A regional water utility buys by tender for itself and its neighbouring networks. Its depots must put permanent asset numbers on steel flanges, valve bodies and welded number pads, which are too heavy to bring to a bench machine. Paint and stickers don't last. The depots need a handheld pneumatic dot peen marking machine: one person sets it on the work, presses a start button, and it hammers the text into the metal. The work lies flat, in dry but dusty and oily workshops.

The depots already own the controller cabinets. Each gives 24 V DC, two two-phase stepper outputs at 1.5 A a phase, one valve output, and inputs for two home signals and a start signal, all through one 16-pin M16 plug. Lightly oiled air comes through a 6 mm hose. Depot fitters do their own repairs, so a worn marking point must be changed with hand tools, and wearing parts must be ordinary trade items or simple spares.

The maker is a small precision machine shop. It can't order dies or moulds for this job, and has only a few fitters to assemble it.

| Need | Target or limit |
|---|---|
| Volume | 300 a year |
| Marking field | at least 100 × 30 mm |
| Marking speed | 80 mm/s, dots at most 0.5 mm apart |
| Mark in structural steel | at least 0.1 mm deep |
| Squareness of the text | 0.2 mm over the field's height |
| Marked face | flush with the resting face, or up to 25 mm above it |
| Air | 0.4 to 0.6 MPa |
| Electrical power | 24 V, 25 W |
| Mass without cable and hose | 3 kg at most |
| Size at any setting, without cable and hose | at most 320 mm front to back, 250 mm wide and 280 mm high |
| Operator's press on the work | 100 N |
| Load at the middle of the grip | 200 N downward |
| Sideways hold on oily steel, hands off | 10 N |

**Design reasoning**

**What the dots ask for**

At 80 mm/s and 0.5 mm between dots I need at least 160 blows a second. A valve that switches for every blow would make 160 × 3600 = 576,000 cycles an hour, and the air in its tube would have to fill and vent each time. So the valve only opens and shuts, and the striker makes its own rhythm.

A 12 mm piston has 113 mm² of area: 57 N at 0.5 MPa and 68 N at 0.6. After 1.3 mm of travel a ring groove in the piston reaches a wider part of the bore and dumps the air above it through four 3 mm exhaust holes. A spring then returns it against a polyurethane ring, whose 6 mm hole is the inlet. At 0.4 MPa that hole gives 28 mm² × 0.4 = 11 N to start the piston, against a fitted spring force of 2.23 N/mm × 3.4 mm = 7.6 N.

I estimate 230 blows a second and 35 mJ each at 0.5 MPa and a 3 mm gap. That is 80 / 230 = 0.35 mm between dots. With a 60 degree carbide point and about 1500 MPa of resistance, 35 mJ displaces 0.023 mm³, a cone some 0.4 mm deep before losses. Both figures need a trial on steel.

The spring is 1.0 mm shot-peened valve spring wire, because the blows make its coils surge. It is 15 mm long fitted and 9 mm at the end of the 6 mm stroke.

**Moving the stylus within 250 mm**

I take a field of 110 × 38 mm, so that the window needn't be placed exactly. With the run onto the home switches, that makes 114 and 40 mm of travel. The X carriage is 40 mm long and the two stop screw heads take 11 mm, so the rail needs 165 mm; I make it 172, on a 180 mm plate.

A screw drive in line with the rail would add a 44 mm motor and about 20 mm of coupling: 244 mm, with 6 mm left for the air tube and switch leads. A belt lets the motor stand upright over the plate. Fixing both motors to the frame with one long crossed belt would take the Y motor's 0.31 kg off the slide, but at 4 m/s² that saves 1.2 N. Two plain belt axes, one carrying the other, are easier to build and mend.

Each axis has a NEMA 17 motor of 0.45 N m holding torque and a 20-tooth GT2 pulley of 6.37 mm pitch radius. That gives 450 / 6.37 = 70.6 N at stall, and I count on a third, 24 N, while running. The X slide is about 1 kg by estimate; reaching 80 mm/s in 20 ms takes 4 N, plus a few newtons of guide friction. One belt section, pulley and idler serve both axes.

Both guides are low 15 mm profile rails with one short carriage each, hung under their plates. With the stylus at the front of its travel, the recoil acts 34 mm from the X rail: 68 × 34 = 2.3 N m, or about 150 N across the 15 mm rail, against carriages rated at 5.35 kN.

Screws alone would not keep the axes square. M4 screws in 4.5 mm holes 26 mm apart allow 0.5 / 26 × 38 = 0.7 mm of skew over the field. So rails and carriages are pushed against milled ribs 2 mm high. An error of 0.02 mm over the shortest rib, 16 mm, becomes 0.05 mm over 38 mm.

**Keeping the operator's weight off the guides**

An upright bracket behind the slides joins handle, main plate and foot. The press goes from bracket to post to foot, and the slides never feel it. The recoil does go through the main plate: 68 N at 88 mm from its rear edge is 6 N m. With a lever of 3 mm from screw axis to plate edge, that is 0.67 kN on each of three M4 screws. A 1 mm groove in the bracket locates the edge.

The tip retracts to 33 mm over the sole with the head raised. The bracket slides 32 mm down the post, so a 3 mm gap can be set over anything from flush to 30 mm high. There is no powered height axis; the gap is set once for a kind of work. Four M5 screws clamp it at about 6 kN each. A bare 8.5 mm head over a 6 mm slot bears on only 10 mm², which is 580 MPa and crushes the aluminium. One 2.5 mm steel plate under all four spreads that to about 65 mm², 92 MPa.

I would rather have the handle overhead, in line with the foot. But the Y motor's leads arch up to 243 mm, and with 35 mm for fingers and an 11 mm grip the height becomes 289 mm. So the handle goes behind. At 200 N and 85 mm its root sees 17 N m: 40 MPa in the rounded 25 × 11 mm section and 1.5 kN on each M4 screw. The bracket sees about 35 MPa at the plate's seat.

This has a price. The middle of the grip lies 80 mm behind the foot's broad part, which alone would let a plain downward push there tip the head. People will push on the grip, so the foot has a heel, 80 mm wide, that reaches 90 mm further back and ends 9 mm past the grip's middle.

At 100 N and 97 mm behind the post the heel takes 9.7 N m. Its 5 mm plate then gives by 0.006 rad, and the foot's front rises 0.6 mm. Over the field that adds up to 0.5 mm to the 3 mm gap, which the 6 mm stroke still covers. At 200 N the plate sees 86 MPa over the post's width, and each of the post's two M5 screws 1.6 kN.

The heel needs 90 mm more flat, clear face on the work. Where it hangs over an edge, a push on the grip still tips the head. To press hard there, the palm belongs on top of the bracket, which stands inside the foot's broad part.

In front of its heel the foot is 150 × 114 × 5 mm, with a 124 × 55 mm window. Six 10 mm magnets sit in pockets, 0.1 mm short of its sole. At an estimated 15 N each, plus 27 N of weight and a friction of 0.1, the foot holds 12 N sideways.

**Making 300 a year without dies**

The thick frame plates are milled from 6061-T6: main plate, saddle, stylus plate, bracket and post. Each axis-setting seat and its rib are cut from one zero. The foot and the thin plates are laser cut. The handle is profiled from plate, rounded over and powder coated. Studs and stylus parts are turned; the piston and its bore are hardened and ground, since they run with 0.04 mm of play and no sliding seal. Motors, guides, belts, pulleys, switches, valve and fittings are bought.

**Air and sixteen cores**

Eight cores serve the motors, and two each the valve, the two home switches and the start button: sixteen, which fills the socket. The socket sits on a side plate, beside the hand and below it. Each device has its own keyed plug there, so a fitter can unplug one motor or switch without disturbing the socket's own leads. The Y leads arch over to the fixed head, which gives them slack for the X travel.

Air enters the valve's front port. From the rear port a 4 mm tube rolls in an upright loop as X moves, then swings to the stylus as Y moves. The front port faces the Y motor: a hose elbow standing 14 mm out has 16 mm there, so it must be turned aside. A clip on the socket plate takes the hose's pull. The valve's foot is screwed down at its rear flange only.

**Building and mending it**

X motor, belt and rail go on the main plate first. The saddle is built on the bench with its motor and Y belt, then hung under the X carriage. Y rail, stylus plate, switches and stylus follow, then valve, bracket with handle, harness, and last the foot.

To change the point, the fitter loosens one set screw, unscrews the nose by its 19 mm flats and swaps the piston with its brazed pin. The Y belt is worse. With the saddle in place no spanner reaches its idler nut, so the saddle must come off: two carriage screws, the front one reached past the stylus plate with a ball-ended key, and the X belt's keeper. The ribs square it again. I accept that for a compact slide.

**Check against the brief**

- Volume: no piece needs a die or mould, but 300 a year isn't shown; the hours to machine and assemble one must be worked out against the shop's few fitters.
- Field: met, 110 × 38 mm.
- Speed and dots: 80 mm/s and 0.35 mm by estimate; to be tested, at 0.4 MPa too.
- Depth: to be tested.
- Squareness: 0.05 mm expected from the shortest rib; to be tested.
- Marked face: met, flush to 30 mm high, if a raised pad fits inside the 124 × 55 mm window; the buyer has yet to give the pads' sizes.
- Air: starting force is enough at 0.4 MPa; running over the whole range is to be tested.
- Power: 24 V met; 25 W to be tested.
- Mass: 2.7 kg by estimate, from 1.3 kg of bought parts, 1.3 kg of made ones and 0.1 kg of screws; the head's own leads and air tube come on top; to be weighed.
- Size: met as drawn, about 276 × 215 × 243 mm parked with the head raised; with the guard, to be worked out.
- 100 N press: met at the middle of the grip while the heel stands on the work, though the foot's front rises 0.6 mm by calculation; to be tested. With the heel over an edge, met only with the palm over the bracket, where the wrapped leads just in front stand 6 mm higher and the head of their tie 13 mm; missed at the middle of the grip, where the head tips. That stays open: unless the buyer confirms that the work always has room for the heel, the grip must come over the foot's broad part, and the Y leads' arch must be lowered for it.
- 200 N on the grip: handle, bracket and heel are strong enough, at 40, 35 and 86 MPa against a yield of about 240 for 6061-T6. With the heel over an edge, a free foot tips first; if its front is held down, its narrow sides with the magnet pockets are the weakest place, and their stress must be worked out before release. To be tested.
- Sideways hold: 12 N by estimate; to be tested. On non-magnetic metal only the hand holds it.
- Point change with hand tools: met as drawn; the guard will shut the nose in, so it must come off with hand tools too.
- Wearing parts: met; belts, guides and switches are trade items, and the piston with its point is a small spare, as are the striker's spring, its polyurethane ring and the nose with its bush. The spring's life isn't shown: its stress with surge must be worked out, then proved by an endurance run.
- Cabinet and hose: the 16-pin M16 socket and the 6 mm port match in size, but the buyer must give the cabinets' pin order before the socket is wired, and the hose's elbow isn't in the model yet.

Dust remains a weak spot. The carriages have wipers, but belts and switches are open, and so are the moving slides: fingers must stay clear of them. A folded sheet guard must close off slides and belts down to the foot, at every height setting. It may hide the work from view, and its size has to be worked out, as has its mass: 3 kg leaves 0.3 kg for it, the leads and the air tube together.

I haven't drawn the guard in the model that follows, so keeping out dust and fingers is missed. No head should go to a depot until it has one.

design.py (build123d, millimetres) builds the pieces and their assembly, and ends with product, the parts list, where each made piece names the folder of its shop programs. Its other words: bodies: what moves as one, the first standing still; joins: how the copies of a body hold; joints: a tree, each at 0 in the pose drawn; holds_by: the pair that keeps a setting, or hand, or load; stops: copies that meet at the end of a range; couples: gears, screws, belts and cables; followers: pushed along until they touch; springs: their two ends; cables: drawn only; order: each copy with the way it comes from, and how far; show: about six seconds of the product at work; in_place: wound, tied or threaded where it sits; carries: the load of its use; yearly: how many are made in a year; spec: the ratings, loads, sizes and flows of such a product; drives: what moves each axis; tools: tool points with their payload. Part 1 of 3:

FILE: design.py
"""Handheld pneumatic dot peen marking head: two belt-driven slides carry a self-oscillating air stylus over a windowed foot."""
import math

from build123d import *


# ---------------------------------------------------------------- standard sizes
EDGE = 0.3  # broken edge
PITCH = {2: 0.4, 3: 0.5, 4: 0.7, 5: 0.8, 8: 1.25}  # ISO 261 coarse
CLEAR = {3: 3.4, 4: 4.5, 5: 5.5}  # ISO 273 medium
CAP_HEAD = {3: (5.5, 2.5), 4: (7, 3), 5: (8.5, 4)}  # ISO 4762: head, key
PAN_HEAD = {2: (4, 1.6), 2.5: (5, 2), 3: (5.6, 2.4)}  # ISO 7045: head, height
DOME_D, DOME_H = 7.6, 2.2  # ISO 7380 M4
CAP_SINK_D, CAP_SINK = 8, 4.2  # counterbore for an M4 cap screw
SINK_D, SINK_UNDER = 11.2, 0.1  # ISO 10642 M5, its head just under the face
DRILL_POINT = 0.5 / math.tan(math.radians(59))  # cone of a 118 degree drill, in diameters
RUN_OUT = 3  # pitches drilled beyond a blind thread

# NEMA 17 stepper motor
MOTOR_SIDE, MOTOR_L, MOTOR_FRONT, MOTOR_REAR = 42, 44, 7, 10
CAP_CORNER, STACK_CORNER = 4, 6.5
MOTOR_PITCH, MOTOR_TAP, PILOT_D, PILOT_H = 31, 4.5, 22, 2
SHAFT_D, SHAFT_L, SHAFT_FLAT, SHAFT_FLAT_L = 5, 22, 2, 16
CASE_BORE, CASE_BORE_DEPTH, REAR_BORE, REAR_BORE_DEPTH = 6.2, 2.5, 8.6, 2
LEAD_SLOT, LEAD_DOWN = (8, 3.5), 4.5

# Profile rail guide, size 15, low type with short carriage
RAIL_W, RAIL_H, RAIL_WAIST, RAIL_PITCH, RAIL_SINK_D, RAIL_SINK = 15, 12.5, 11.5, 60, 7.5, 5.3
GUIDE_H, CARRIAGE_W, CARRIAGE_GAP, CARRIAGE_PITCH, CARRIAGE_TAP = 24, 34, 4.5, 26, 6
BLOCK_L, END_CAP_L, WIPER_L = 23, 6.5, 2
CARRIAGE_L = BLOCK_L + 2 * (END_CAP_L + WIPER_L)
GUIDE_PLAY, NIPPLE_DOWN, NIPPLE_L, STOP_TAP = 0.04, 5.5, 6, 8
DATUM_W, DATUM_H = 2.5, 2  # each rail and carriage lies against a milled rib, which squares the axes

# GT2 belt drive
BELT_PITCH, BELT_W, BELT_BACK, BELT_LAND = 2, 6, 0.376, 0.254
BELT_TOOTH = [(0.216, 0.706), (0.481, 0.471), (0.68, 0)]
X_BELT_TEETH, Y_BELT_TEETH, PULLEY_TEETH = 166, 92, 20
PULLEY_R = PULLEY_TEETH * BELT_PITCH / (2 * math.pi)
PULLEY_FLANGE_D, PULLEY_FLANGE_T, PULLEY_FACE, PULLEY_HUB_L = 16, 1, 7, 7
TOOTH_GROOVE_D = 1.5
BELT_DROP = 12  # the belt's middle below the plate that carries its motor
X_SPAN, Y_SPAN = ((teeth - PULLEY_TEETH) * BELT_PITCH / 2 for teeth in (X_BELT_TEETH, Y_BELT_TEETH))
BEARING_BORE, BEARING_OD, BEARING_W, BEARING_RING, BEARING_PRESS = 4, 9, 4, 5.6, 0.01  # 684
CLIP_GROOVE_D, CLIP_OD, CLIP_T = 3.2, 7, 0.6  # DIN 6799

# Subminiature microswitch, 20 x 10
SWITCH_L, SWITCH_H, SWITCH_T, SWITCH_BELOW, SWITCH_PITCH, SWITCH_HOLE = 19.8, 10.2, 6.4, 2.9, 9.5, 2.35
LEVER_HINGE, LEVER_L, LEVER_W, LEVER_LIFT, LEVER_SWING = (-8.6, 7.6), 16, 3.6, 12.5, 10.5
PLUNGER_X, PLUNGER_D = -2.5, 2
TERMINAL_X, TERMINAL_L, TERMINAL_W, TERMINAL_T = (-8, 0.8, 8), 6.4, 3.2, 0.5
WASHERS_D, WASHERS_T = 4.3, 0.8  # JIS B 1188 M2
SLEEVE_T, SLEEVE_L, SLEEVE_SHRINK = 2.8, 6, 0.04

# Keyed, latching wire-to-wire connector, two rows at 3 mm pitch
PLUG_PITCH, PLUG_W, PLUG_T, PLUG_L, RECEPTACLE_L = 3, {4: 10, 2: 7}, 8, 7, 17  # width by the number of ways
PLUG_WALL, PLUG_NOSE, PLUG_PLAY, PLUG_KEY, PLUG_R = 1, 6, 0.15, 1.5, 0.5
CAVITY_D, CAVITY_L = 2, 5
LATCH_W, LATCH_T, LATCH_ROOT, LATCH_BARB, LATCH_DOWN = 3, 0.9, 2, 0.7, 4.5

# Nylon P-clip for an M4 screw
P_CLIP_W, P_CLIP_T, P_CLIP_BEND, P_CLIP_LEGS, P_CLIP_HOLE = 10, 1.2, 1, 2.6, 4.4
P_CLIP_REACH = {4: 10, 6: 11}  # from the tube's axis to the screw, by the tube's size
SPACER_D, SPACER_BORE, SPACER_L = 8, 4.3, 5

# ---------------------------------------------------------------- frame
FOOT_L, FOOT_W, FOOT_T, FOOT_R = 150, 114, 5, 2
FOOT_X, FOOT_Y = 16, 20.5
HEEL_L, HEEL_W, HEEL_R = 90, 80, 5  # reaches back past the grip's middle, so that a push there doesn't tip the head
WINDOW_L, WINDOW_W, WINDOW_R, WINDOW_Y = 124, 55, 5, -1
FOOT_HOLE_D, FOOT_HOLE_X = 4.5, 87
MAGNET_D, MAGNET_T, MAGNET_POCKET_D, MAGNET_POCKET = 10, 3, 10.1, 3.1  # just under the sole, they keep the foot from sliding on steel
MAGNET_PITCH, MAGNET_HEEL = 30, 10

POST_W, POST_T = 54, 12
POST_H = 63  # the air tube passes over it with the head right down
POST_HOLE_X, POST_HOLE_Z, POST_HOLE_PITCH, POST_ROWS = 15, 16, 15, 4
TONGUE_W, TONGUE_H, TONGUE_PLAY = 12, 2, 0.1
FOOT_SCREW_X, FOOT_SCREW_L, FOOT_TAP = 22, 16, 13

PLATE_L, PLATE_W, PLATE_T, PLATE_TOP = 180, 62, 6, 170
PLATE_UNDER = PLATE_TOP - PLATE_T
MOTOR_X, X_BELT_Y, PILOT_BORE = -68.5, 34.5, 22.1
X_RAIL_L, X_RAIL_Y, X_RAIL_HOLES = 172, 8, (-RAIL_PITCH, 0, RAIL_PITCH)
X_IDLER_X = MOTOR_X + X_SPAN
X_SLOT, IDLER_SLOT_W = (62, 80), 8.3
TENSION_HOLE = 4.3
X_DATUM_FROM = -46
TUBE_HOLE, TUBE_HOLE_D, BUSHING_WALL, BUSHING_BARB, BUSHING_FINGERS = (-26, 55), 8, 0.9, 0.4, 4
PLATE_SCREW_X, PLATE_TAP = (-18, 0, 18), 10.5

BACK_W, BACK_T, BACK_Y, BACK_TOP = 47, 12, 61, 197
BACK_BOTTOM = 38.5
SEAT_W, SEAT_DEPTH = PLATE_T + 0.1, PLATE_W - BACK_Y  # groove that locates the main plate
COVER_HOLE_D, COVER_HOLE_X, COVER_HOLE_Z = 5.5, 19, 188
HANDLE_Z, HANDLE_SCREW_X = 191, 9
HANDLE_SINK, HANDLE_TAP = 5, 14.5
HEIGHT_TRAVEL, HEIGHT_SLOT_W = 32, 6
HEIGHT_SCREW_Z = [POST_HOLE_Z + row * POST_HOLE_PITCH for row in (POST_ROWS - 2, POST_ROWS - 1)]
CLAMP_L, CLAMP_W, CLAMP_T, CLAMP_R = 44, 29, 2.5, 3  # one steel plate under the four height screws bridges both slots
KEYWAY_TOP, KEYWAY_DEPTH, KEYWAY_R = 104, TONGUE_H + 0.3, 3
BUTTON_AT, BUTTON_THREAD, BUTTON_PITCH, BUTTON_REACH, BUTTON_TRAVEL = (15.5, 178), 12, 0.75, 16, 1.5  # under the forefinger, beside the handle's neck
BUTTON_LEAD_X = (-1.5, 1.5)
WIREWAY_Z, WIREWAY_W, WIREWAY_DEPTH = 135, 5, 3  # takes the button's leads under the socket plate
TUBE_CLIP_AT, TUBE_CLIP_TILT = (-13.5, 142.5), 15

# The socket plate carries the controller's plug away from the hand, down and to the left
PANEL_X, PANEL_Z, PANEL_H, PANEL_T, PANEL_R = (-92, 22), 125, 38, 3, 3
PANEL_SCREW_X, LOBE_W, LOBE_UNDER = 15, 28, 15
SOCKET_AT, SOCKET_THREAD, SOCKET_PITCH, SOCKET_REACH = (-58, 94), 18, 0.75, 10
SOCKET_COUPLING, SOCKET_FLATS, SOCKET_KEY, SOCKET_PLAY = 16, 20, 8.3, 0.15  # IEC 61076-2-106; a flat on its thread keeps it from turning
SOCKET_NUT_FLATS, SOCKET_NUT_H = 22, 3
PLUG_Z, PLUG_TIE_Z, PLUG_TIE_GAP, PLUG_TIE_HOLE = 135, 123, 3, 6
BUNDLE_W = (2 * PLUG_W[2], PLUG_W[2] + PLUG_W[4])  # the connectors are tied in twos: the home switches' in the middle, a motor's and a pair's at each side
PLUG_TIE_X = ((BUNDLE_W[0] + PLUG_TIE_GAP) / 2, (BUNDLE_W[0] + 3 * PLUG_TIE_GAP) / 2 + BUNDLE_W[1])

HANDLE_W, HANDLE_T, HANDLE_R = 25, 11, 5
NECK_L, CRANK_ANGLE, CRANK_DROP, GRIP_RAKE = 19, 60, 10, 8
CRANK_OUTER_R, CRANK_INNER_R = 6, 4.5
GRIP_L = 115

# ---------------------------------------------------------------- slides
X_TRAVEL, Y_TRAVEL = (0, 114), (-9, 31)  # a field of 110 x 38, and the run onto each home switch
X_CARRIAGE_X, Y_CARRIAGE_Y = -55.5, -12.5
SADDLE_X, SADDLE_Y, SADDLE_T = (-89.5, -33.5), (-58, 46), 8
SADDLE_TOP = PLATE_UNDER - GUIDE_H
SADDLE_UNDER = SADDLE_TOP - SADDLE_T
Y_MOTOR_Y = -36
Y_IDLER_Y = Y_MOTOR_Y + Y_SPAN
Y_SLOT, NUT_POCKET_W, NUT_POCKET_DEPTH = (Y_IDLER_Y - 3, Y_IDLER_Y + 2), 19, SADDLE_T - PLATE_T
Y_RAIL_L, Y_RAIL_X, Y_RAIL_Y, Y_RAIL_HOLES = 100, -41.5, -4, (-RAIL_PITCH / 2, RAIL_PITCH / 2)
Y_DATUM_Y, SADDLE_DATUM_L = (-16, 31), 16
SADDLE_CLIP_AT = (-84, 42)
STOP_OFF = (CARRIAGE_L + CAP_HEAD[3][0]) / 2
X_STOPS = [X_CARRIAGE_X + end + side * STOP_OFF for side, end in zip((-1, 1), X_TRAVEL)]
Y_STOPS = [Y_CARRIAGE_Y - Y_RAIL_Y + end + side * STOP_OFF for side, end in zip((-1, 1), Y_TRAVEL)]
HOLDER_X, HOLDER_Y, HOLDER_T = (-77, -21), (-36.5, 2.5), 8
HOLDER_TOP = SADDLE_UNDER - GUIDE_H

JAW_L, JAW_T, JAW_H, JAW_SCREW_X, JAW_TAP = 14, 10, 20, 4, 7
KEEPER_T, KEEPER_H, KEEPER_PITCH, BELT_SQUEEZE = 3, 18, 10, 0.03
JAW_SINK_D, JAW_SINK = 6.5, 3.5
JAW_FACE = PULLEY_R - BELT_LAND
X_JAW_X, Y_JAW_Y = MOTOR_X + 8 * BELT_PITCH, Y_MOTOR_Y + 13 * BELT_PITCH - 1

STUD_COLLAR_D, STUD_COLLAR_L, STUD_SHOULDER_D, STUD_L, STUD_LEAD = 14, 7, 5.5, 18, 0.8
JOURNAL_D = BEARING_BORE - 0.01  # g6: the inner rings stand still, and slip on by hand
JOURNAL_TOP, CLIP_GROOVE_TOP, CLIP_GROOVE_W = BELT_DROP - BEARING_W, BELT_DROP + BEARING_W + 0.1, CLIP_T + 0.05
STUD_THREAD, NUT_FLATS, NUT_H, NUT_FLANGE, NUT_RIM = 8, 13, 8, 17.9, 1.2  # DIN 6923
STUD_TOP = PLATE_T + NUT_H

BRACKET_T, BRACKET_L, BRACKET_ARM, BRACKET_LEG, BRACKET_H, BRACKET_R = 2.5, 30.5, 10, 10.5, 30.5, 1
BRACKET_END, BRACKET_TOP, BRACKET_PITCH = 5.5, 4.5, 10
BRACKET_SETTING = 1.6  # slots under the screw heads set where the switch trips
SWITCH_ALONG, SWITCH_DOWN = 21.5, 16
X_BRACKET_X, Y_BRACKET_Y = 65.7, -28.7  # on the stop screw, each lever stands midway in its overtravel
BRACKET_TAP = 8
LUG_T, LUG_EYE_D, LUG_W, LUG_RISE, LUG_R, LUG_WRAP = 0.5, 8, 4.5, 6.5, 2, 200

# ---------------------------------------------------------------- stylus
STYLUS_Y = -17
STYLUS_TOP = HOLDER_TOP - HOLDER_T
NECK_D, NECK_H, BARREL_D, BODY_H, BARREL_BEVEL, BARREL_EDGE = 20, 25, 32, 42, (2.5, 4), 1
STEM_THREAD, STEM_TOP, STEM_DOWN = 12, 7, 9.5  # screwed into the stylus plate until the port looks to the rear, and locked by a nut
STEM_NUT_FLATS, STEM_NUT_H = 18, 6  # ISO 8675
NECK_FLATS, FLAT_DOWN, PORT_DOWN, PORT_THREAD, PORT_TAP = 17, 24, 17, 5, 5.5
AIRWAY_D, AIRWAY_L = 4, 13
REGISTER_D, REGISTER_L, REGISTER_PLAY, NOSE_REGISTER_L = 20, 5.5, 0.15, 5
NOSE_THREAD, FINE, THREAD_LEAD, RELIEF_W, RELIEF_DEPTH = 18, 1, 0.6, 2, 0.8
CHAMBER_DEPTH, CHAMBER_RELIEF_D, CHAMBER_RELIEF_W, MOUTH = 15, 18.4, 2.4, 0.5
LOCK_UP, LOCK_L = 3, 8
SEAL_OD, SEAL_ID, SEAL_T, SEAL_SQUEEZE = 18, 6, 2, 0.3  # its rim tucks behind the thread, which centres and keeps it
NOSE_D, NOSE_STRAIGHT, NOSE_L, NOSE_TIP_D = 22, 8, 20, 8
NOSE_FLATS, NOSE_COLLAR = 19, 1  # for a spanner
NOSE_TOP = CHAMBER_DEPTH - SEAL_T + SEAL_SQUEEZE
BORE_D, BORE_FLOOR, BYPASS_D, BYPASS = 12, -13, 14, (-6, 3.8)
LAND_LEAD = 0.2  # lead-in where the piston's land comes back into the bore, on both
SPRING_SEAT_D, SPRING_SEAT_R = 11.5, 0.5
EXHAUST_D, EXHAUST_Z, EXHAUSTS = 3, -3.5, 4
BUSH_D, BUSH_L, BUSH_PLAY, BUSH_FLANGE_D, BUSH_FLANGE_T = 5, 6.5, 0.03, 10.4, 1
PISTON_PLAY, PISTON_HEAD, PISTON_L, PISTON_STEM_D, PISTON_ROOT_R = 0.04, 10, 19, 8, 0.5
DUMP_STROKE, DUMP_D, DUMP_W = 1.3, 9.5, 3  # the ring groove that dumps the air, and the stroke at which it opens
VENT_D, CROSS_D = 5, 2.5
PIN_D, PIN_L, PIN_GUIDE_D = 3, 28, 3.05  # the pin is bought at h6, so its play is reamed into the bush
PIN_SEAT_D, PIN_SEAT, PIN_VENT_D = 3.1, 9, 1.5  # a braze gap of 0.05 a side, vented at its floor
SPRING_OD, SPRING_WIRE, SPRING_COILS, SPRING_FREE = 10.7, 1, 5, 18.4  # shot-peened valve spring wire, since the blows make its coils surge
NOSE_Z = STYLUS_TOP - BODY_H
PISTON_Z = NOSE_Z + CHAMBER_DEPTH - SEAL_T
DUMP_EDGE = PISTON_Z - NOSE_Z - BYPASS[1] - DUMP_STROKE - 2 * LAND_LEAD  # the groove's lower edge, below the crown
CROSS_DOWN = DUMP_EDGE - DUMP_W / 2
SPRING_Z = NOSE_Z + BORE_FLOOR + BUSH_FLANGE_T
SPRING_L = PISTON_Z - PISTON_HEAD - SPRING_Z
STROKE = PISTON_Z - PISTON_L - SPRING_Z
TIP_Z = PISTON_Z - PISTON_L + PIN_SEAT - PIN_L
PIN_GAP = 3  # over the work, with the head lowered on its post
BLOWS = 230  # a second, by calculation, at that gap and 0.5 MPa; each of about 35 mJ

# ---------------------------------------------------------------- air and harness
VALVE_X, VALVE_Y, VALVE_W, VALVE_L, VALVE_H = 4, 26, 30, 34, 39
VALVE_SEAM, VALVE_NOTCH, VALVE_NOTCH_DEPTH = 20, 7, 4.5
PORT_Z, BOSS_D, BOSS_L, COLLAR_D, COLLAR_L = 7.5, 14.5, 5, 10.5, 3  # two equal ports
SUPPLY_D, SUPPLY_INSERT, ORIFICE_D = 6, 14, 3.4  # 6 mm push-in
PORT_MOUTH = VALVE_L / 2 + BOSS_L + COLLAR_L
ARCH_W, ARCH_DEPTH, PLAQUE, PLAQUE_Z = 17, 1.5, (9, 2.6, 0.3), 17.9
VALVE_FOOT_W, VALVE_FOOT_L, VALVE_FOOT_T, VALVE_LIFT, VALVE_FLANGE = 28, 56, 1, 6, 8
VALVE_HOLE_X, VALVE_HOLE_Y = 11, 24.5
VALVE_SCREW_X = 9
REDUCER_D, REDUCER_AXIS, REDUCER_REACH, REDUCER_INSERT, REDUCER_TILT = 8.2, 8, 14.5, 13, 10  # plug-in elbow in the rear port
NICHE_W, NICHE_DEPTH, NICHE_L = 9, 3, 14  # its room in the handle bracket
TUBE_D, ELBOW_D, ELBOW_AXIS, ELBOW_REACH, ELBOW_COLLAR, ELBOW_INSERT, ELBOW_BORE = 4, 10.5, 12, 18.5, 2.2, 15, 2.5
ELBOW_HEX, ELBOW_HEX_H, ELBOW_THREAD_L = 8, 4, 4
TIE_W, TIE_T, TIE_HEAD = 3.6, 1.2, (4.2, 5.4, 5.6)
X_TIE_Z, Y_TIE_Z, TIE_BULGE, X_TIE_HEAD, Y_TIE_HEAD = 195, 168, 8, -6.5, -1.5
HANK_TIE_AT, HANK_TIE_SIZE = (25, 51, 183), (17, 23)
TRUNK_TIE_AT, TRUNK_D = (7, 50, 197.5), 11
LEAD_TIE_AT, LEAD_WRAP_D = (48, 3, 174), 5


def grid(pitch, x=0, y=0):
    """The corners of a square screw pattern."""
    return [(x + i * pitch / 2, y + j * pitch / 2) for i in (-1, 1) for j in (-1, 1)]


def facing(origin, z_dir, x_dir=None):
    """A place whose z axis points along z_dir."""
    return Plane(origin=origin, x_dir=x_dir, z_dir=z_dir).location


def less(points, x, y):
    return [(px - x, py - y) for px, py in points]


# Hole patterns. The main plate's origin is the middle of its front top edge, the saddle's lies under the X carriage's middle, the stylus plate's on the stylus axis.
PLATE_MOTOR = (MOTOR_X, X_BELT_Y)
PLATE_MOTOR_HOLES = grid(MOTOR_PITCH, *PLATE_MOTOR)
PLATE_RAIL_HOLES = [(x, X_RAIL_Y) for x in X_RAIL_HOLES]
PLATE_VALVE_HOLES = [(VALVE_X + side * VALVE_SCREW_X, VALVE_Y + VALVE_HOLE_Y) for side in (-1, 1)]
PLATE_BRACKET_HOLES = [(X_BRACKET_X + k * BRACKET_PITCH, 0, -PLATE_T / 2) for k in (0, 1)]
PLATE_TENSION_HOLE = (PLATE_L / 2, X_BELT_Y, -PLATE_T / 2)
PLATE_REAR_HOLES = [(x, PLATE_W, -PLATE_T / 2) for x in PLATE_SCREW_X]
PLATE_DATUM = [(X_DATUM_FROM, X_RAIL_Y + RAIL_W / 2), (X_RAIL_L / 2, X_RAIL_Y + RAIL_W / 2 + DATUM_W)]
SADDLE_AT = (X_CARRIAGE_X, X_RAIL_Y)
SADDLE_CORNERS = less(zip(SADDLE_X, SADDLE_Y), *SADDLE_AT)
SADDLE_MOTOR, = less([(MOTOR_X, Y_MOTOR_Y)], *SADDLE_AT)
SADDLE_CARRIAGE_HOLES = [(0, side * CARRIAGE_PITCH / 2) for side in (-1, 1)]
SADDLE_RAIL_HOLES = less([(Y_RAIL_X, Y_RAIL_Y + y) for y in Y_RAIL_HOLES], *SADDLE_AT)
SADDLE_JAW_HOLES = less([(X_JAW_X + side * JAW_SCREW_X, X_BELT_Y + JAW_FACE - JAW_T / 2) for side in (-1, 1)], *SADDLE_AT)
SADDLE_SLOT = less([(MOTOR_X, y) for y in Y_SLOT], *SADDLE_AT)
SADDLE_TENSION_HOLE = (SADDLE_SLOT[0][0], SADDLE_CORNERS[1][1], PLATE_T / 2 - SADDLE_T)
SADDLE_BRACKET_HOLES = [(*p, -SADDLE_T / 2) for p in less([(SADDLE_X[1], Y_BRACKET_Y - k * BRACKET_PITCH) for k in (0, 1)], *SADDLE_AT)]
SADDLE_CLIP_HOLE, = less([SADDLE_CLIP_AT], *SADDLE_AT)
SADDLE_CARRIAGE_DATUM = [(BLOCK_L / 2 - SADDLE_DATUM_L, CARRIAGE_W / 2), (BLOCK_L / 2, CARRIAGE_W / 2 + DATUM_W)]
SADDLE_RAIL_DATUM = less(zip((Y_RAIL_X - RAIL_W / 2 - DATUM_W, Y_RAIL_X - RAIL_W / 2), Y_DATUM_Y), *SADDLE_AT)
STYLUS_AT = (Y_RAIL_X, STYLUS_Y)
HOLDER_CORNERS = less(zip(HOLDER_X, HOLDER_Y), *STYLUS_AT)
HOLDER_CARRIAGE_HOLES = [(side * CARRIAGE_PITCH / 2, Y_CARRIAGE_Y - STYLUS_Y) for side in (-1, 1)]
HOLDER_DATUM = less([(-CARRIAGE_W / 2 - DATUM_W, Y_CARRIAGE_Y - BLOCK_L / 2), (-CARRIAGE_W / 2, Y_CARRIAGE_Y + BLOCK_L / 2)], 0, STYLUS_Y)
HOLDER_JAW_HOLES = less([(MOTOR_X - JAW_FACE + JAW_T / 2, Y_JAW_Y + side * JAW_SCREW_X) for side in (-1, 1)], *STYLUS_AT)
POST_HOLES = [(side * POST_HOLE_X, POST_HOLE_Z - FOOT_T + row * POST_HOLE_PITCH) for side in (-1, 1) for row in range(POST_ROWS)]
POST_FOOT_HOLES = [(side * FOOT_SCREW_X, 0, -POST_T / 2) for side in (-1, 1)]
WINDOW_AT, FOOT_HOLE = less([(FOOT_X, WINDOW_Y), (FOOT_HOLE_X, WINDOW_Y)], FOOT_X, FOOT_Y)
FOOT_POST_HOLES = less([(side * FOOT_SCREW_X, BACK_Y - POST_T / 2) for side in (-1, 1)], FOOT_X, FOOT_Y)
FOOT_MAGNETS = [(side * (FOOT_L + WINDOW_L) / 4, y) for side in (-1, 1) for y in (WINDOW_AT[1] - MAGNET_PITCH / 2, WINDOW_AT[1] + MAGNET_PITCH / 2, FOOT_W / 2 - MAGNET_HEEL)]
CLAMP_HOLES = [(side * POST_HOLE_X, row * POST_HOLE_PITCH / 2) for row in (-1, 1) for side in (-1, 1)]
# The handle bracket's origin is the middle of its seat for the main plate, the socket plate's its middle screw hole.
BACK_Z = PLATE_TOP - PLATE_T / 2
BACK_HANDLE_HOLES = [(side * HANDLE_SCREW_X, HANDLE_Z - BACK_Z) for side in (-1, 1)]
BACK_PLATE_HOLES = [(x, 0) for x in PLATE_SCREW_X]
BACK_COVER_HOLES = [(side * COVER_HOLE_X, COVER_HOLE_Z - BACK_Z) for side in (-1, 1)]
BACK_SLOT = (HEIGHT_SCREW_Z[0] - BACK_Z + (HEIGHT_SLOT_W - 5) / 2, HEIGHT_SCREW_Z[1] + HEIGHT_TRAVEL - BACK_Z - (HEIGHT_SLOT_W - 5) / 2)
BACK_BUTTON, BACK_CLIP_HOLE, BACK_KNEE = less([BUTTON_AT, TUBE_CLIP_AT, (VALVE_X, PLATE_TOP + VALVE_LIFT + PORT_Z)], 0, BACK_Z)
BACK_NICHE = [BACK_KNEE, *less([BACK_KNEE], NICHE_L * math.cos(math.radians(REDUCER_TILT)), NICHE_L * math.sin(math.radians(REDUCER_TILT)))]
PANEL_HOLES = [(k * PANEL_SCREW_X, 0) for k in (-1, 0, 1)]
BACK_PANEL_HOLES = less(PANEL_HOLES, 0, BACK_Z - PANEL_Z)
PANEL_SOCKET, *PANEL_TIE_HOLES = less([SOCKET_AT, *[(SOCKET_AT[0] + side * x, PLUG_TIE_Z) for side in (-1, 1) for x in PLUG_TIE_X]], 0, PANEL_Z)
JAW_GROOVES = [k * BELT_PITCH - JAW_L / 2 for k in range(JAW_L // BELT_PITCH + 1)]
JAW_FOOT_HOLES = [(side * JAW_SCREW_X, -BELT_DROP, -JAW_T / 2) for side in (-1, 1)]
KEEPER_HOLES = [(0, side * KEEPER_PITCH / 2) for side in (-1, 1)]
BRACKET_HOLES = [(0, 0), (BRACKET_PITCH, 0)]
BRACKET_SWITCH_HOLES = [(SWITCH_ALONG, side * SWITCH_PITCH / 2 - SWITCH_DOWN) for side in (-1, 1)]
NIPPLE_SEAT = facing((-CARRIAGE_L / 2, 0, GUIDE_H - NIPPLE_DOWN), (-1, 0, 0))
VALVE_PORTS = [facing((0, side * VALVE_L / 2, PORT_Z), (0, side, 0), (0, 0, -1)) for side in (-1, 1)]

UP, DOWN = (Align.CENTER, Align.CENTER, Align.MIN), (Align.CENTER, Align.CENTER, Align.MAX)


def turned(profile):
    """A solid of revolution about z through (radius, z) points."""
    with BuildPart() as solid:
        with BuildSketch(Plane.XZ):
            Polygon(*profile, align=None)
        revolve(axis=Axis.Z)
    return solid.part


def drilled(d, depth):
    """The room of a blind drilled hole, from z = 0 down."""
    return turned([(0, 0), (d / 2, 0), (d / 2, -depth), (0, -depth - d * DRILL_POINT)])


def tapped(d, depth):
    """The room of a blind tapped hole, from z = 0 down."""
    core, floor = d - PITCH[d], depth + RUN_OUT * PITCH[d]
    return turned([(0, 0), (d / 2, 0), (d / 2, -depth), (core / 2, -depth), (core / 2, -floor), (0, -floor - core * DRILL_POINT)])


def rounded_outline(corners):
    """A face through (x, y, corner radius) points."""
    with BuildSketch() as outline:
        Polygon(*[(x, y) for x, y, _ in corners], align=None)
        for x, y, r in corners:
            if r:
                fillet(outline.vertices().sort_by_distance((x, y, 0))[0], r)
    return outline.sketch


def rims(part):
    """The edges round a plate's two broad faces."""
    levels = part.edges().group_by(Axis.Z)
    return levels[0] + levels[-1]


def datum_rib(corners):
    """Stands out of either face of a plate, with a lead-in for the rail or carriage."""
    (x0, y0), (x1, y1) = corners
    with BuildPart() as rib:
        with Locations((x0, y0)):
            Box(x1 - x0, y1 - y0, 2 * DATUM_H, align=(Align.MIN, Align.MIN, Align.CENTER))
        chamfer(rims(rib), EDGE)
    return rib.part


# ---------------------------------------------------------------- made pieces
def foot_corners():
    """A broad plate with a heel behind it, in line with the handle."""
    x, y, left, right = FOOT_L / 2, FOOT_W / 2, -FOOT_X - HEEL_W / 2, -FOOT_X + HEEL_W / 2
    heel = [(*corner, HEEL_R) for corner in [(right, y), (right, y + HEEL_L), (left, y + HEEL_L), (left, y)]]
    return [(-x, -y, FOOT_R), (x, -y, FOOT_R), (x, y, FOOT_R), *heel, (-x, y, FOOT_R)]


def make_foot():
    with BuildPart() as foot:
        extrude(rounded_outline(foot_corners()), amount=FOOT_T, dir=(0, 0, 1))
        with BuildSketch():
            with Locations(WINDOW_AT):
                RectangleRounded(WINDOW_L, WINDOW_W, WINDOW_R)
        extrude(amount=FOOT_T, mode=Mode.SUBTRACT)
        with Locations(FOOT_HOLE):
            Hole(FOOT_HOLE_D / 2)
        with Locations(*[facing((*p, 0), (0, 0, -1)) for p in FOOT_POST_HOLES]):
            CounterSinkHole(CLEAR[5] / 2, SINK_D / 2 + SINK_UNDER, counter_sink_angle=90)
        with Locations(*FOOT_MAGNETS):
            Cylinder(MAGNET_POCKET_D / 2, MAGNET_POCKET, align=UP, mode=Mode.SUBTRACT)
    return foot.part


def make_post():
    with BuildPart() as post:
        Box(POST_W, POST_H, POST_T, align=(Align.CENTER, Align.MIN, Align.MAX))
        chamfer(post.edges().group_by(Axis.Z)[0], EDGE)
        Box(TONGUE_W - TONGUE_PLAY, POST_H, TONGUE_H, align=(Align.CENTER, Align.MIN, Align.MIN))
        with Locations(*POST_HOLES):
            Hole(5 / 2)
        with Locations(*[facing(p, (0, -1, 0)) for p in POST_FOOT_HOLES]):
            add(tapped(5, FOOT_TAP), mode=Mode.SUBTRACT)
    return post.part


def make_handle_bracket():
    with BuildPart() as bracket:
        with Locations((0, BACK_BOTTOM - BACK_Z)):
            Box(BACK_W, BACK_TOP - BACK_BOTTOM, BACK_T, align=(Align.CENTER, Align.MIN, Align.MAX))
        chamfer(rims(bracket), EDGE)
        Box(BACK_W, SEAT_W, SEAT_DEPTH, align=DOWN, mode=Mode.SUBTRACT)
        with BuildSketch():  # the post's tongue runs in this keyway
            with Locations((0, BACK_BOTTOM - BACK_Z)):
                RectangleRounded(TONGUE_W, 2 * (KEYWAY_TOP - BACK_BOTTOM), KEYWAY_R)
        extrude(amount=-KEYWAY_DEPTH, mode=Mode.SUBTRACT)
        with BuildSketch():
            with Locations(*[(side * POST_HOLE_X, sum(BACK_SLOT) / 2) for side in (-1, 1)]):
                SlotCenterToCenter(BACK_SLOT[1] - BACK_SLOT[0], HEIGHT_SLOT_W, rotation=90)
        extrude(amount=-BACK_T, mode=Mode.SUBTRACT)
        with Locations(*BACK_HANDLE_HOLES):
            CounterBoreHole(CLEAR[4] / 2, CAP_SINK_D / 2, HANDLE_SINK)
        with Locations(*BACK_COVER_HOLES):
            Hole(COVER_HOLE_D / 2)
        with Locations(*[facing((*p, -BACK_T), (0, 0, -1)) for p in BACK_PLATE_HOLES]):
            CounterBoreHole(CLEAR[4] / 2, CAP_SINK_D / 2, CAP_SINK)
        with Locations(BACK_BUTTON):
            Hole(BUTTON_THREAD / 2)
        with Locations(*BACK_PANEL_HOLES, BACK_CLIP_HOLE):
            Hole(4 / 2)
        with BuildSketch():
            SlotCenterPoint((Vector(BACK_NICHE[0]) + Vector(BACK_NICHE[1])) / 2, BACK_KNEE, NICHE_W)
        extrude(amount=-NICHE_DEPTH, mode=Mode.SUBTRACT)
        with Locations((0, WIREWAY_Z - BACK_Z, -BACK_T)):
            Box(BACK_W, WIREWAY_W, WIREWAY_DEPTH, align=UP, mode=Mode.SUBTRACT)
    return bracket.part


def make_clamp_plate():
    with BuildPart() as plate:
        with BuildSketch():
            RectangleRounded(CLAMP_L, CLAMP_W, CLAMP_R)
        extrude(amount=CLAMP_T)
        with Locations(*CLAMP_HOLES):
            Hole(CLEAR[5] / 2)
    return plate.part


def panel_corners():
    """A bar across the handle bracket, with a lobe below its free end."""
    (x0, x1), (x, y), half = PANEL_X, PANEL_SOCKET, PANEL_H / 2
    lobe = [(2 * x - x0, -half), (x + LOBE_W / 2, y - LOBE_UNDER), (x - LOBE_W / 2, y - LOBE_UNDER), (x0, -half)]
    return [(*corner, PANEL_R) for corner in [(x0, half), (x1, half), (x1, -half), *lobe]]


def socket_section(play=0):
    with BuildSketch() as section:
        Circle(SOCKET_THREAD / 2 + play)
        with Locations((SOCKET_KEY + play, 0)):
            Rectangle(SOCKET_THREAD, SOCKET_THREAD, align=(Align.MIN, Align.CENTER), mode=Mode.SUBTRACT)
    return section.sketch


def make_socket_plate():
    with BuildPart() as plate:
        extrude(rounded_outline(panel_corners()), amount=PANEL_T, dir=(0, 0, 1))
        extrude(Pos(*PANEL_SOCKET) * socket_section(SOCKET_PLAY), amount=PANEL_T, mode=Mode.SUBTRACT)
        with Locations(*PANEL_HOLES):
            Hole(CLEAR[4] / 2)
        with Locations(*PANEL_TIE_HOLES):
            Hole(PLUG_TIE_HOLE / 2)
    return plate.part


def handle_corners():
    """The handle's side outline: a neck, a crank down and a grip that rises again, all of one thickness."""
    crank, rake, half = math.radians(CRANK_ANGLE), math.radians(GRIP_RAKE), HANDLE_T / 2
    knee = Vector(NECK_L + CRANK_DROP / math.tan(crank), -CRANK_DROP)
    along, across = Vector(math.cos(rake), math.sin(rake)), Vector(-math.sin(rake), math.cos(rake))
    spine = [Vector(0, 0), Vector(NECK_L, 0), knee, knee + along * GRIP_L]
    mitres = [Vector(0, 1), Vector(math.tan(crank / 2), 1), across + along * math.tan((crank + rake) / 2), across]
    end_r = half - 0.2
    lower = [(p - m * half, r) for p, m, r in zip(spine, mitres, (0, CRANK_INNER_R, CRANK_OUTER_R, end_r))]
    upper = [(p + m * half, r) for p, m, r in zip(spine, mitres, (0, CRANK_OUTER_R, CRANK_INNER_R, end_r))]
    return [(p.X, p.Y, r) for p, r in lower + upper[::-1]]


def make_handle():
    with BuildPart() as handle:
        extrude(rounded_outline(handle_corners()), amount=HANDLE_W / 2, both=True)
        fillet([edge for edge in rims(handle) if edge.center().X > 0.1], HANDLE_R)
        with Locations(*[facing((0, 0, side * HANDLE_SCREW_X), (-1, 0, 0)) for side in (-1, 1)]):
            add(tapped(4, HANDLE_TAP), mode=Mode.SUBTRACT)
    return handle.part


def make_main_plate():
    with BuildPart() as plate:
        Box(PLATE_L, PLATE_W, PLATE_T, align=(Align.CENTER, Align.MIN, Align.MAX))
        chamfer(rims(plate), EDGE)
        with Locations((0, 0, -PLATE_T)):
            add(datum_rib(PLATE_DATUM))
        with Locations(PLATE_MOTOR):  # NEMA 17 face
            CounterSinkHole(PILOT_BORE / 2, PILOT_BORE / 2 + EDGE, counter_sink_angle=90)
        with Locations(*PLATE_MOTOR_HOLES):
            Hole(CLEAR[3] / 2)
        with Locations(*PLATE_RAIL_HOLES):
            Hole(4 / 2)
        with Locations(*PLATE_VALVE_HOLES):
            Hole(3 / 2)
        with Locations(TUBE_HOLE):
            Hole(TUBE_HOLE_D / 2)
        with BuildSketch():
            with Locations((sum(X_SLOT) / 2, X_BELT_Y)):
                SlotCenterToCenter(X_SLOT[1] - X_SLOT[0], IDLER_SLOT_W)
        extrude(amount=-PLATE_T, mode=Mode.SUBTRACT)
        with Locations(facing(PLATE_TENSION_HOLE, (1, 0, 0))):
            Hole(TENSION_HOLE / 2, PLATE_L / 2 - X_SLOT[1])
        with Locations(*[facing(p, (0, -1, 0)) for p in PLATE_BRACKET_HOLES]):
            add(tapped(4, BRACKET_TAP), mode=Mode.SUBTRACT)
        with Locations(*[facing(p, (0, 1, 0)) for p in PLATE_REAR_HOLES]):
            add(tapped(4, PLATE_TAP), mode=Mode.SUBTRACT)
    return plate.part


def make_saddle():
    (x0, y0), (x1, y1) = SADDLE_CORNERS
    with BuildPart() as saddle:
        with Locations((x0, y0)):
            Box(x1 - x0, y1 - y0, SADDLE_T, align=(Align.MIN, Align.MIN, Align.MAX))
        chamfer(rims(saddle), EDGE)
        add(datum_rib(SADDLE_CARRIAGE_DATUM))
        with Locations((0, 0, -SADDLE_T)):
            add(datum_rib(SADDLE_RAIL_DATUM))
        with Locations(SADDLE_MOTOR):  # NEMA 17 face
            CounterSinkHole(PILOT_BORE / 2, PILOT_BORE / 2 + EDGE, counter_sink_angle=90)
        with Locations(*grid(MOTOR_PITCH, *SADDLE_MOTOR)):
            Hole(CLEAR[3] / 2)
        with Locations(*SADDLE_CARRIAGE_HOLES):
            Hole(CLEAR[4] / 2)
        with Locations(*SADDLE_RAIL_HOLES, SADDLE_CLIP_HOLE):
            Hole(4 / 2)
        with Locations(*[facing((*p, -SADDLE_T), (0, 0, -1)) for p in SADDLE_JAW_HOLES]):
            CounterBoreHole(CLEAR[3] / 2, JAW_SINK_D / 2, JAW_SINK)
        with BuildSketch():
            SlotCenterPoint((Vector(SADDLE_SLOT[0]) + Vector(SADDLE_SLOT[1])) / 2, SADDLE_SLOT[1], IDLER_SLOT_W)
        extrude(amount=-SADDLE_T, mode=Mode.SUBTRACT)
        with BuildSketch():  # sinks the idler nut, which passes under the X pulley
            SlotCenterPoint((SADDLE_SLOT[0][0], y1), SADDLE_SLOT[0], NUT_POCKET_W)
        extrude(amount=-NUT_POCKET_DEPTH, mode=Mode.SUBTRACT)
        with Locations(facing(SADDLE_TENSION_HOLE, (0, 1, 0))):
            Hole(TENSION_HOLE / 2, y1 - SADDLE_SLOT[1][1])
        with Locations(*[facing(p, (1, 0, 0)) for p in SADDLE_BRACKET_HOLES]):
            add(tapped(4, BRACKET_TAP), mode=Mode.SUBTRACT)
    return saddle.part


def make_stylus_plate():
    (x0, y0), (x1, y1) = HOLDER_CORNERS
    with BuildPart() as plate:
        with Locations((x0, y0)):
            Box(x1 - x0, y1 - y0, HOLDER_T, align=(Align.MIN, Align.MIN, Align.MAX))
        chamfer(rims(plate), EDGE)
        add(datum_rib(HOLDER_DATUM))
        with Locations(facing((0, 0, -HOLDER_T), (0, 0, -1))):
            CounterSinkHole(STEM_THREAD / 2, STEM_THREAD / 2 + EDGE, counter_sink_angle=90)
        with Locations(*[facing((*p, -HOLDER_T), (0, 0, -1)) for p in HOLDER_CARRIAGE_HOLES]):  # sunk, to clear the spanner on the stylus's nut
            CounterBoreHole(CLEAR[4] / 2, CAP_SINK_D / 2, CAP_SINK)
        with Locations(*[facing((*p, -HOLDER_T), (0, 0, -1)) for p in HOLDER_JAW_HOLES]):
            CounterBoreHole(CLEAR[3] / 2, JAW_SINK_D / 2, JAW_SINK)
    return plate.part


def make_belt_jaw():
    """Stands inside the belt's loop; its grooves take the GT2 teeth."""
    with BuildPart() as jaw:
        with Locations((0, -BELT_DROP)):
            Box(JAW_L, JAW_H, JAW_T, align=(Align.CENTER, Align.MIN, Align.MAX))
        with BuildSketch(Plane.XZ):
            with Locations(*[(x, 0) for x in JAW_GROOVES]):
                Circle(TOOTH_GROOVE_D / 2)
        extrude(amount=JAW_H, both=True, mode=Mode.SUBTRACT)
        with Locations(*KEEPER_HOLES):
            Hole(3 / 2)
        with Locations(*[facing(p, (0, -1, 0)) for p in JAW_FOOT_HOLES]):
            add(tapped(3, JAW_TAP), mode=Mode.SUBTRACT)
    return jaw.part


def make_belt_keeper():
    with BuildPart() as keeper:
        with BuildSketch():
            RectangleRounded(JAW_L, KEEPER_H, BRACKET_R)
        extrude(amount=KEEPER_T)
        with Locations(*KEEPER_HOLES):
            Hole(CLEAR[3] / 2)
    return keeper.part


def make_idler_stud():
    """M8 shank above z = 0; collar, bearing journal and clip groove below."""
    shank_r, collar, shoulder, journal, groove = STUD_THREAD / 2, STUD_COLLAR_D / 2, STUD_SHOULDER_D / 2, JOURNAL_D / 2, CLIP_GROOVE_D / 2
    with BuildPart() as stud:
        add(turned([(0, STUD_TOP), (shank_r - STUD_LEAD, STUD_TOP), (shank_r, STUD_TOP - STUD_LEAD), (shank_r, 0), (collar, 0), (collar, -STUD_COLLAR_L),
                    (shoulder, -STUD_COLLAR_L), (shoulder, -JOURNAL_TOP), (journal, -JOURNAL_TOP), (journal, EDGE - STUD_L), (journal - EDGE, -STUD_L), (0, -STUD_L)]))
        with Locations((0, 0, -CLIP_GROOVE_TOP - CLIP_GROOVE_W)):
            add(make_ring(STUD_COLLAR_D, 2 * groove, CLIP_GROOVE_W), mode=Mode.SUBTRACT)
        with Locations(facing((0, 0, PLATE_T / 2), (1, 0, 0))):  # the tension screw draws on this thread
            Hole(4 / 2)
    return stud.part


def bracket_corners():
    x0, x1, arm, low = -BRACKET_END, BRACKET_L - BRACKET_END, BRACKET_TOP - BRACKET_ARM, BRACKET_TOP - BRACKET_H
    return [(x, y, BRACKET_R) for x, y in [(x0, arm), (x1 - BRACKET_LEG, arm), (x1 - BRACKET_LEG, low), (x1, low), (x1, BRACKET_TOP), (x0, BRACKET_TOP)]]


def make_switch_bracket():
    with BuildPart() as bracket:
        extrude(rounded_outline(bracket_corners()), amount=BRACKET_T)
        with BuildSketch():
            with Locations(*BRACKET_HOLES):
                SlotCenterToCenter(BRACKET_SETTING, CLEAR[4])
        extrude(amount=BRACKET_T, mode=Mode.SUBTRACT)
        with Locations(*BRACKET_SWITCH_HOLES):
            Hole(2 / 2)
    return bracket.part


def make_wire_clip():
    """A tag under a bracket screw, curled over a pair of switch leads."""
    with BuildPart() as clip:
        with BuildSketch():
            Circle(LUG_EYE_D / 2)
            Rectangle(LUG_W, LUG_RISE, align=(Align.CENTER, Align.MIN))
            Circle(CLEAR[4] / 2, mode=Mode.SUBTRACT)
        extrude(amount=LUG_T)
        revolve(clip.faces().sort_by(Axis.Y)[-1], Axis((0, LUG_RISE, LUG_T + LUG_R), (1, 0, 0)), LUG_WRAP)
    return clip.part


def make_stylus_body():
    stem, neck, barrel, floor = STEM_THREAD / 2, NECK_D / 2, BARREL_D / 2, CHAMBER_DEPTH - BODY_H
    register, thread, relief = REGISTER_D / 2, NOSE_THREAD / 2, CHAMBER_RELIEF_D / 2
    with BuildPart() as body:
        add(turned([(0, STEM_TOP), (stem - THREAD_LEAD, STEM_TOP), (stem, STEM_TOP - THREAD_LEAD), (stem, RELIEF_W - STEM_DOWN),
                    (stem - RELIEF_DEPTH, RELIEF_W - STEM_DOWN), (stem - RELIEF_DEPTH, -STEM_DOWN), (neck - MOUTH, -STEM_DOWN), (neck, -STEM_DOWN - MOUTH),
                    (neck, -NECK_H), (barrel - BARREL_BEVEL[0], -NECK_H), (barrel, -NECK_H - BARREL_BEVEL[1]),
                    (barrel, BARREL_EDGE - BODY_H), (barrel - BARREL_EDGE, -BODY_H), (0, -BODY_H)]))
        add(turned([(0, -BODY_H), (register + MOUTH, -BODY_H), (register, MOUTH - BODY_H), (register, REGISTER_L - BODY_H), (thread, REGISTER_L - BODY_H),
                    (thread, floor - CHAMBER_RELIEF_W), (relief, floor - CHAMBER_RELIEF_W), (relief, floor), (0, floor)]), mode=Mode.SUBTRACT)
        with Locations(*[(0, side * (NECK_FLATS + NECK_D) / 2, -FLAT_DOWN) for side in (-1, 1)]):
            Box(NECK_D, NECK_D, FLAT_DOWN, align=UP, mode=Mode.SUBTRACT)
        with Locations(facing((0, 0, floor), (0, 0, -1))):
            add(drilled(AIRWAY_D, AIRWAY_L), mode=Mode.SUBTRACT)
        with Locations(facing((0, NECK_FLATS / 2, -PORT_DOWN), (0, 1, 0))):  # M5 air port
            add(tapped(PORT_THREAD, PORT_TAP), mode=Mode.SUBTRACT)
        with Locations(facing((0, 0, LOCK_UP - BODY_H), (1, 0, 0))):  # the set screw that locks the nose
            Cylinder(3 / 2, barrel + 1, align=UP, mode=Mode.SUBTRACT)
    return body.part


def make_stylus_nose():
    """The piston runs in its bore; where the bore widens, the piston's ring groove dumps the air, which leaves by the exhaust holes."""
    thread, register, bore, shoulder = NOSE_THREAD / 2, (REGISTER_D - REGISTER_PLAY) / 2, BORE_D / 2, NOSE_REGISTER_L
    with BuildPart() as nose:
        add(turned([(0, NOSE_TOP), (thread - THREAD_LEAD, NOSE_TOP), (thread, NOSE_TOP - THREAD_LEAD), (thread, shoulder + RELIEF_W),
                    (thread - RELIEF_DEPTH, shoulder + RELIEF_W), (thread - RELIEF_DEPTH, shoulder), (register - EDGE, shoulder), (register, shoulder - EDGE),
                    (register, 0), (NOSE_D / 2, 0), (NOSE_D / 2, -NOSE_STRAIGHT), (NOSE_TIP_D / 2, -NOSE_L), (0, -NOSE_L)]))
        add(turned([(0, NOSE_TOP), (bore + EDGE, NOSE_TOP), (bore, NOSE_TOP - EDGE), (bore, BYPASS[1] + LAND_LEAD), (bore + LAND_LEAD, BYPASS[1]), (BYPASS_D / 2, BYPASS[1]),
                    (BYPASS_D / 2, BYPASS[0]), (SPRING_SEAT_D / 2, BYPASS[0]), (SPRING_SEAT_D / 2, BORE_FLOOR), (0, BORE_FLOOR)]), mode=Mode.SUBTRACT)
        fillet(nose.edges().filter_by(GeomType.CIRCLE).filter_by_position(Axis.Z, BORE_FLOOR - 0.1, BORE_FLOOR + 0.1), SPRING_SEAT_R)
        with Locations((0, 0, BORE_FLOOR)):
            CounterSinkHole(BUSH_D / 2, BUSH_D / 2 + EDGE, counter_sink_angle=90)
        with PolarLocations(0, EXHAUSTS):
            with Locations(facing((0, 0, EXHAUST_Z), (1, 0, 0))):
                Cylinder(EXHAUST_D / 2, NOSE_D, align=UP, mode=Mode.SUBTRACT)
        with Locations(*[(0, side * (NOSE_FLATS + NOSE_D) / 2, -NOSE_COLLAR) for side in (-1, 1)]):
            Box(NOSE_D, NOSE_D, NOSE_L, align=DOWN, mode=Mode.SUBTRACT)
    return nose.part


def make_guide_bush():
    """Its flange lies under the spring, and stops the piston when there is no work below."""
    with BuildPart() as bush:
        Cylinder((BUSH_D - BUSH_PLAY) / 2, BUSH_L, align=DOWN)
        chamfer(bush.edges().sort_by(Axis.Z)[0], EDGE)
        Cylinder(BUSH_FLANGE_D / 2, BUSH_FLANGE_T, align=UP)
        Hole(PIN_GUIDE_D / 2)
    return bush.part


def make_piston():
    """The air above the crown reaches the ring groove through the vent and four cross holes."""
    head, stem, groove = (BORE_D - PISTON_PLAY) / 2, PISTON_STEM_D / 2, DUMP_D / 2
    upper, lower = DUMP_W - DUMP_EDGE, -DUMP_EDGE
    with BuildPart() as piston:
        add(turned([(0, 0), (head - EDGE, 0), (head, -EDGE), (head, upper + LAND_LEAD), (head - LAND_LEAD, upper), (groove, upper),
                    (groove, lower), (head - LAND_LEAD, lower), (head, lower - LAND_LEAD), (head, EDGE - PISTON_HEAD), (head - EDGE, -PISTON_HEAD),
                    (stem, -PISTON_HEAD), (stem, EDGE - PISTON_L), (stem - EDGE, -PISTON_L), (0, -PISTON_L)]))
        fillet(piston.edges().filter_by(GeomType.CIRCLE).filter_by_position(Axis.Z, -PISTON_HEAD - 0.1, 0.1 - PISTON_HEAD).sort_by(SortBy.RADIUS)[0], PISTON_ROOT_R)
        Hole(VENT_D / 2, DUMP_EDGE)
        with Locations(*[facing((0, 0, -CROSS_DOWN), way) for way in ((1, 0, 0), (0, 1, 0))]):
            Hole(CROSS_D / 2)
        with Locations(facing((0, 0, -PISTON_L), (0, 0, -1))):
            CounterBoreHole(PIN_VENT_D / 2, PIN_SEAT_D / 2, PIN_SEAT)
    return piston.part

def make_ring(outer, inner, height):
    with BuildPart() as ring:
        Cylinder(outer / 2, height, align=UP)
        Hole(inner / 2)
    return ring.part


def make_return_spring():
    return make_ring(SPRING_OD, SPRING_OD - 2 * SPRING_WIRE, SPRING_L)


# ---------------------------------------------------------------- bought pieces
def make_carbide_pin():
    r = PIN_D / 2
    return turned([(0, 0), (0.1, 0), (r, (r - 0.1) / math.tan(math.radians(30))), (r, PIN_L), (0, PIN_L)])


def motor_outline(corner):
    with BuildSketch() as outline:
        Rectangle(MOTOR_SIDE, MOTOR_SIDE)
        chamfer(outline.vertices(), corner)
        fillet(outline.vertices(), 2)
    return outline.sketch


def make_motor_caps():
    """The flange lies on z = 0 with the body above it; the leads leave at +x."""
    with BuildPart() as caps:
        extrude(motor_outline(CAP_CORNER), amount=MOTOR_FRONT)
        extrude(Plane.XY.offset(MOTOR_L - MOTOR_REAR) * motor_outline(CAP_CORNER), amount=MOTOR_REAR)
        chamfer(caps.edges().group_by(Axis.Z)[-1], 0.4)
        Cylinder(PILOT_D / 2, PILOT_H, align=DOWN)
        Hole(SHAFT_D / 2 + 0.05)
        with Locations(*grid(MOTOR_PITCH)):
            Hole(3 / 2, MOTOR_TAP + 1)
        with Locations(*[(*p, MOTOR_L) for p in grid(MOTOR_PITCH)]):
            Hole(CASE_BORE / 2, CASE_BORE_DEPTH)
        with Locations((0, 0, MOTOR_L)):
            Hole(REAR_BORE / 2, REAR_BORE_DEPTH + BEARING_W)
        with Locations((MOTOR_SIDE / 2, 0, MOTOR_L - LEAD_DOWN)):
            Box(4, *LEAD_SLOT, mode=Mode.SUBTRACT)
    return caps.part


def make_motor_stator():
    with BuildPart() as stator:
        extrude(Plane.XY.offset(MOTOR_FRONT) * motor_outline(STACK_CORNER), amount=MOTOR_L - MOTOR_FRONT - MOTOR_REAR)
        Hole(13.1)
    return stator.part


def make_motor_rotor():
    with BuildPart() as rotor:
        with Locations((0, 0, -SHAFT_L)):
            Cylinder(SHAFT_D / 2, SHAFT_L + MOTOR_L - REAR_BORE_DEPTH, align=UP)
        chamfer(rims(rotor), EDGE)
        with Locations((0, 0, MOTOR_FRONT + 0.5)):
            Cylinder(12.9, MOTOR_L - MOTOR_FRONT - MOTOR_REAR - 1, align=UP)
        with Locations((0, SHAFT_FLAT, -SHAFT_L)):
            Box(SHAFT_D, SHAFT_D, SHAFT_FLAT_L, align=(Align.CENTER, Align.MIN, Align.MIN), mode=Mode.SUBTRACT)
    return rotor.part


def make_motor_bearing():
    with BuildPart() as bearing:
        with Locations((0, 0, MOTOR_L - REAR_BORE_DEPTH - BEARING_W)):
            add(make_ring(REAR_BORE, SHAFT_D + 0.06, BEARING_W))
    return bearing.part


def pan_head(d):
    across, height = PAN_HEAD[d]
    with BuildPart() as head:
        Cylinder(across / 2, height, align=UP)
        fillet(head.edges().sort_by(Axis.Z)[-1], 0.55 * height)
        with BuildSketch(Plane.XY.offset(height)):
            Rectangle(0.55 * across, 0.13 * across)
            Rectangle(0.13 * across, 0.55 * across)
        extrude(amount=-0.6 * height, mode=Mode.SUBTRACT)
    return head.part


def make_motor_case_screws():
    with BuildPart() as screws:
        with Locations(*[(*p, MOTOR_L - CASE_BORE_DEPTH) for p in grid(MOTOR_PITCH)]):
            add(pan_head(3))
    return screws.part


def rail_section(play=0):
    half, waist = RAIL_W / 2 + play, RAIL_WAIST / 2 + play
    side = [(half, 0), (half, 3.5), (waist, 5.2), (waist, 7.3), (half, 9), (half, 10.8), (half - 1.5, RAIL_H + play)]
    with BuildSketch(Plane.YZ) as section:
        Polygon(*side, *[(-y, z) for y, z in side[::-1]], align=None)
    return section.sketch


def make_rail(length, holes, stops):
    """Its seat lies on z = 0 and runs along x."""
    with BuildPart() as rail:
        extrude(rail_section(), amount=length / 2, both=True)
        with Locations(*[(x, 0, RAIL_H) for x in holes]):
            CounterBoreHole(CLEAR[4] / 2, RAIL_SINK_D / 2, RAIL_SINK)
        with Locations(*[(x, 0, RAIL_H) for x in stops]):
            Hole(3 / 2, STOP_TAP)
    return rail.part


def carriage_section(inset, bevel):
    with BuildSketch(Plane.YZ) as section:
        with Locations((0, CARRIAGE_GAP)):
            Rectangle(CARRIAGE_W - 2 * inset, GUIDE_H - CARRIAGE_GAP - 1.5 * inset, align=(Align.CENTER, Align.MIN))
        chamfer(section.vertices(), bevel)
    return section.sketch - rail_section(GUIDE_PLAY)


def make_carriage_block():
    with BuildPart() as block:
        extrude(carriage_section(0, 0.5), amount=BLOCK_L / 2, both=True)
        with Locations(*[(0, side * CARRIAGE_W / 2, 0) for side in (-1, 1)]):  # relieved below the ground reference edges
            Box(BLOCK_L, 0.8, GUIDE_H - 5, align=UP, mode=Mode.SUBTRACT)
        with Locations(*[(0, side * CARRIAGE_PITCH / 2, GUIDE_H) for side in (-1, 1)]):
            Hole(4 / 2, CARRIAGE_TAP)
    return block.part


def make_carriage_end_caps():
    middle = (BLOCK_L + END_CAP_L) / 2
    with BuildPart() as caps:
        extrude(Pos(middle) * carriage_section(0.3, 1), amount=END_CAP_L / 2, both=True)
        with Locations(*[facing((middle, side * CARRIAGE_W / 2, GUIDE_H - NIPPLE_DOWN), (0, side, 0)) for side in (-1, 1)]):
            Hole(1.8, 1.2)  # side grease ports
        mirror(about=Plane.YZ)
        with Locations(NIPPLE_SEAT):
            Hole(4 / 2, NIPPLE_L + 1.5)
    return caps.part


def make_carriage_wipers():
    with BuildPart() as wipers:
        extrude(Pos((CARRIAGE_L - WIPER_L) / 2) * carriage_section(0.4, 1), amount=WIPER_L / 2, both=True)
        with Locations(*[facing((CARRIAGE_L / 2 - 1.7, side * 12, 11), (1, 0, 0)) for side in (-1, 1)]):
            Cylinder(2.4, WIPER_L, align=UP, mode=Mode.SUBTRACT)
            add(pan_head(2))
        mirror(about=Plane.YZ)
        with Locations(NIPPLE_SEAT):
            Hole(4 / 2, NIPPLE_L + 1.5)
    return wipers.part


def make_carriage_nipple():
    with BuildPart() as nipple:
        with Locations(NIPPLE_SEAT):
            add(turned([(0, -NIPPLE_L), (2, -NIPPLE_L), (2, 0), (2.5, 0), (2.5, 2.5), (1.4, 2.5), (1.4, 3.4), (2, 4), (2, 4.8), (1.2, 5.7), (0, 5.7)]))
    return nipple.part
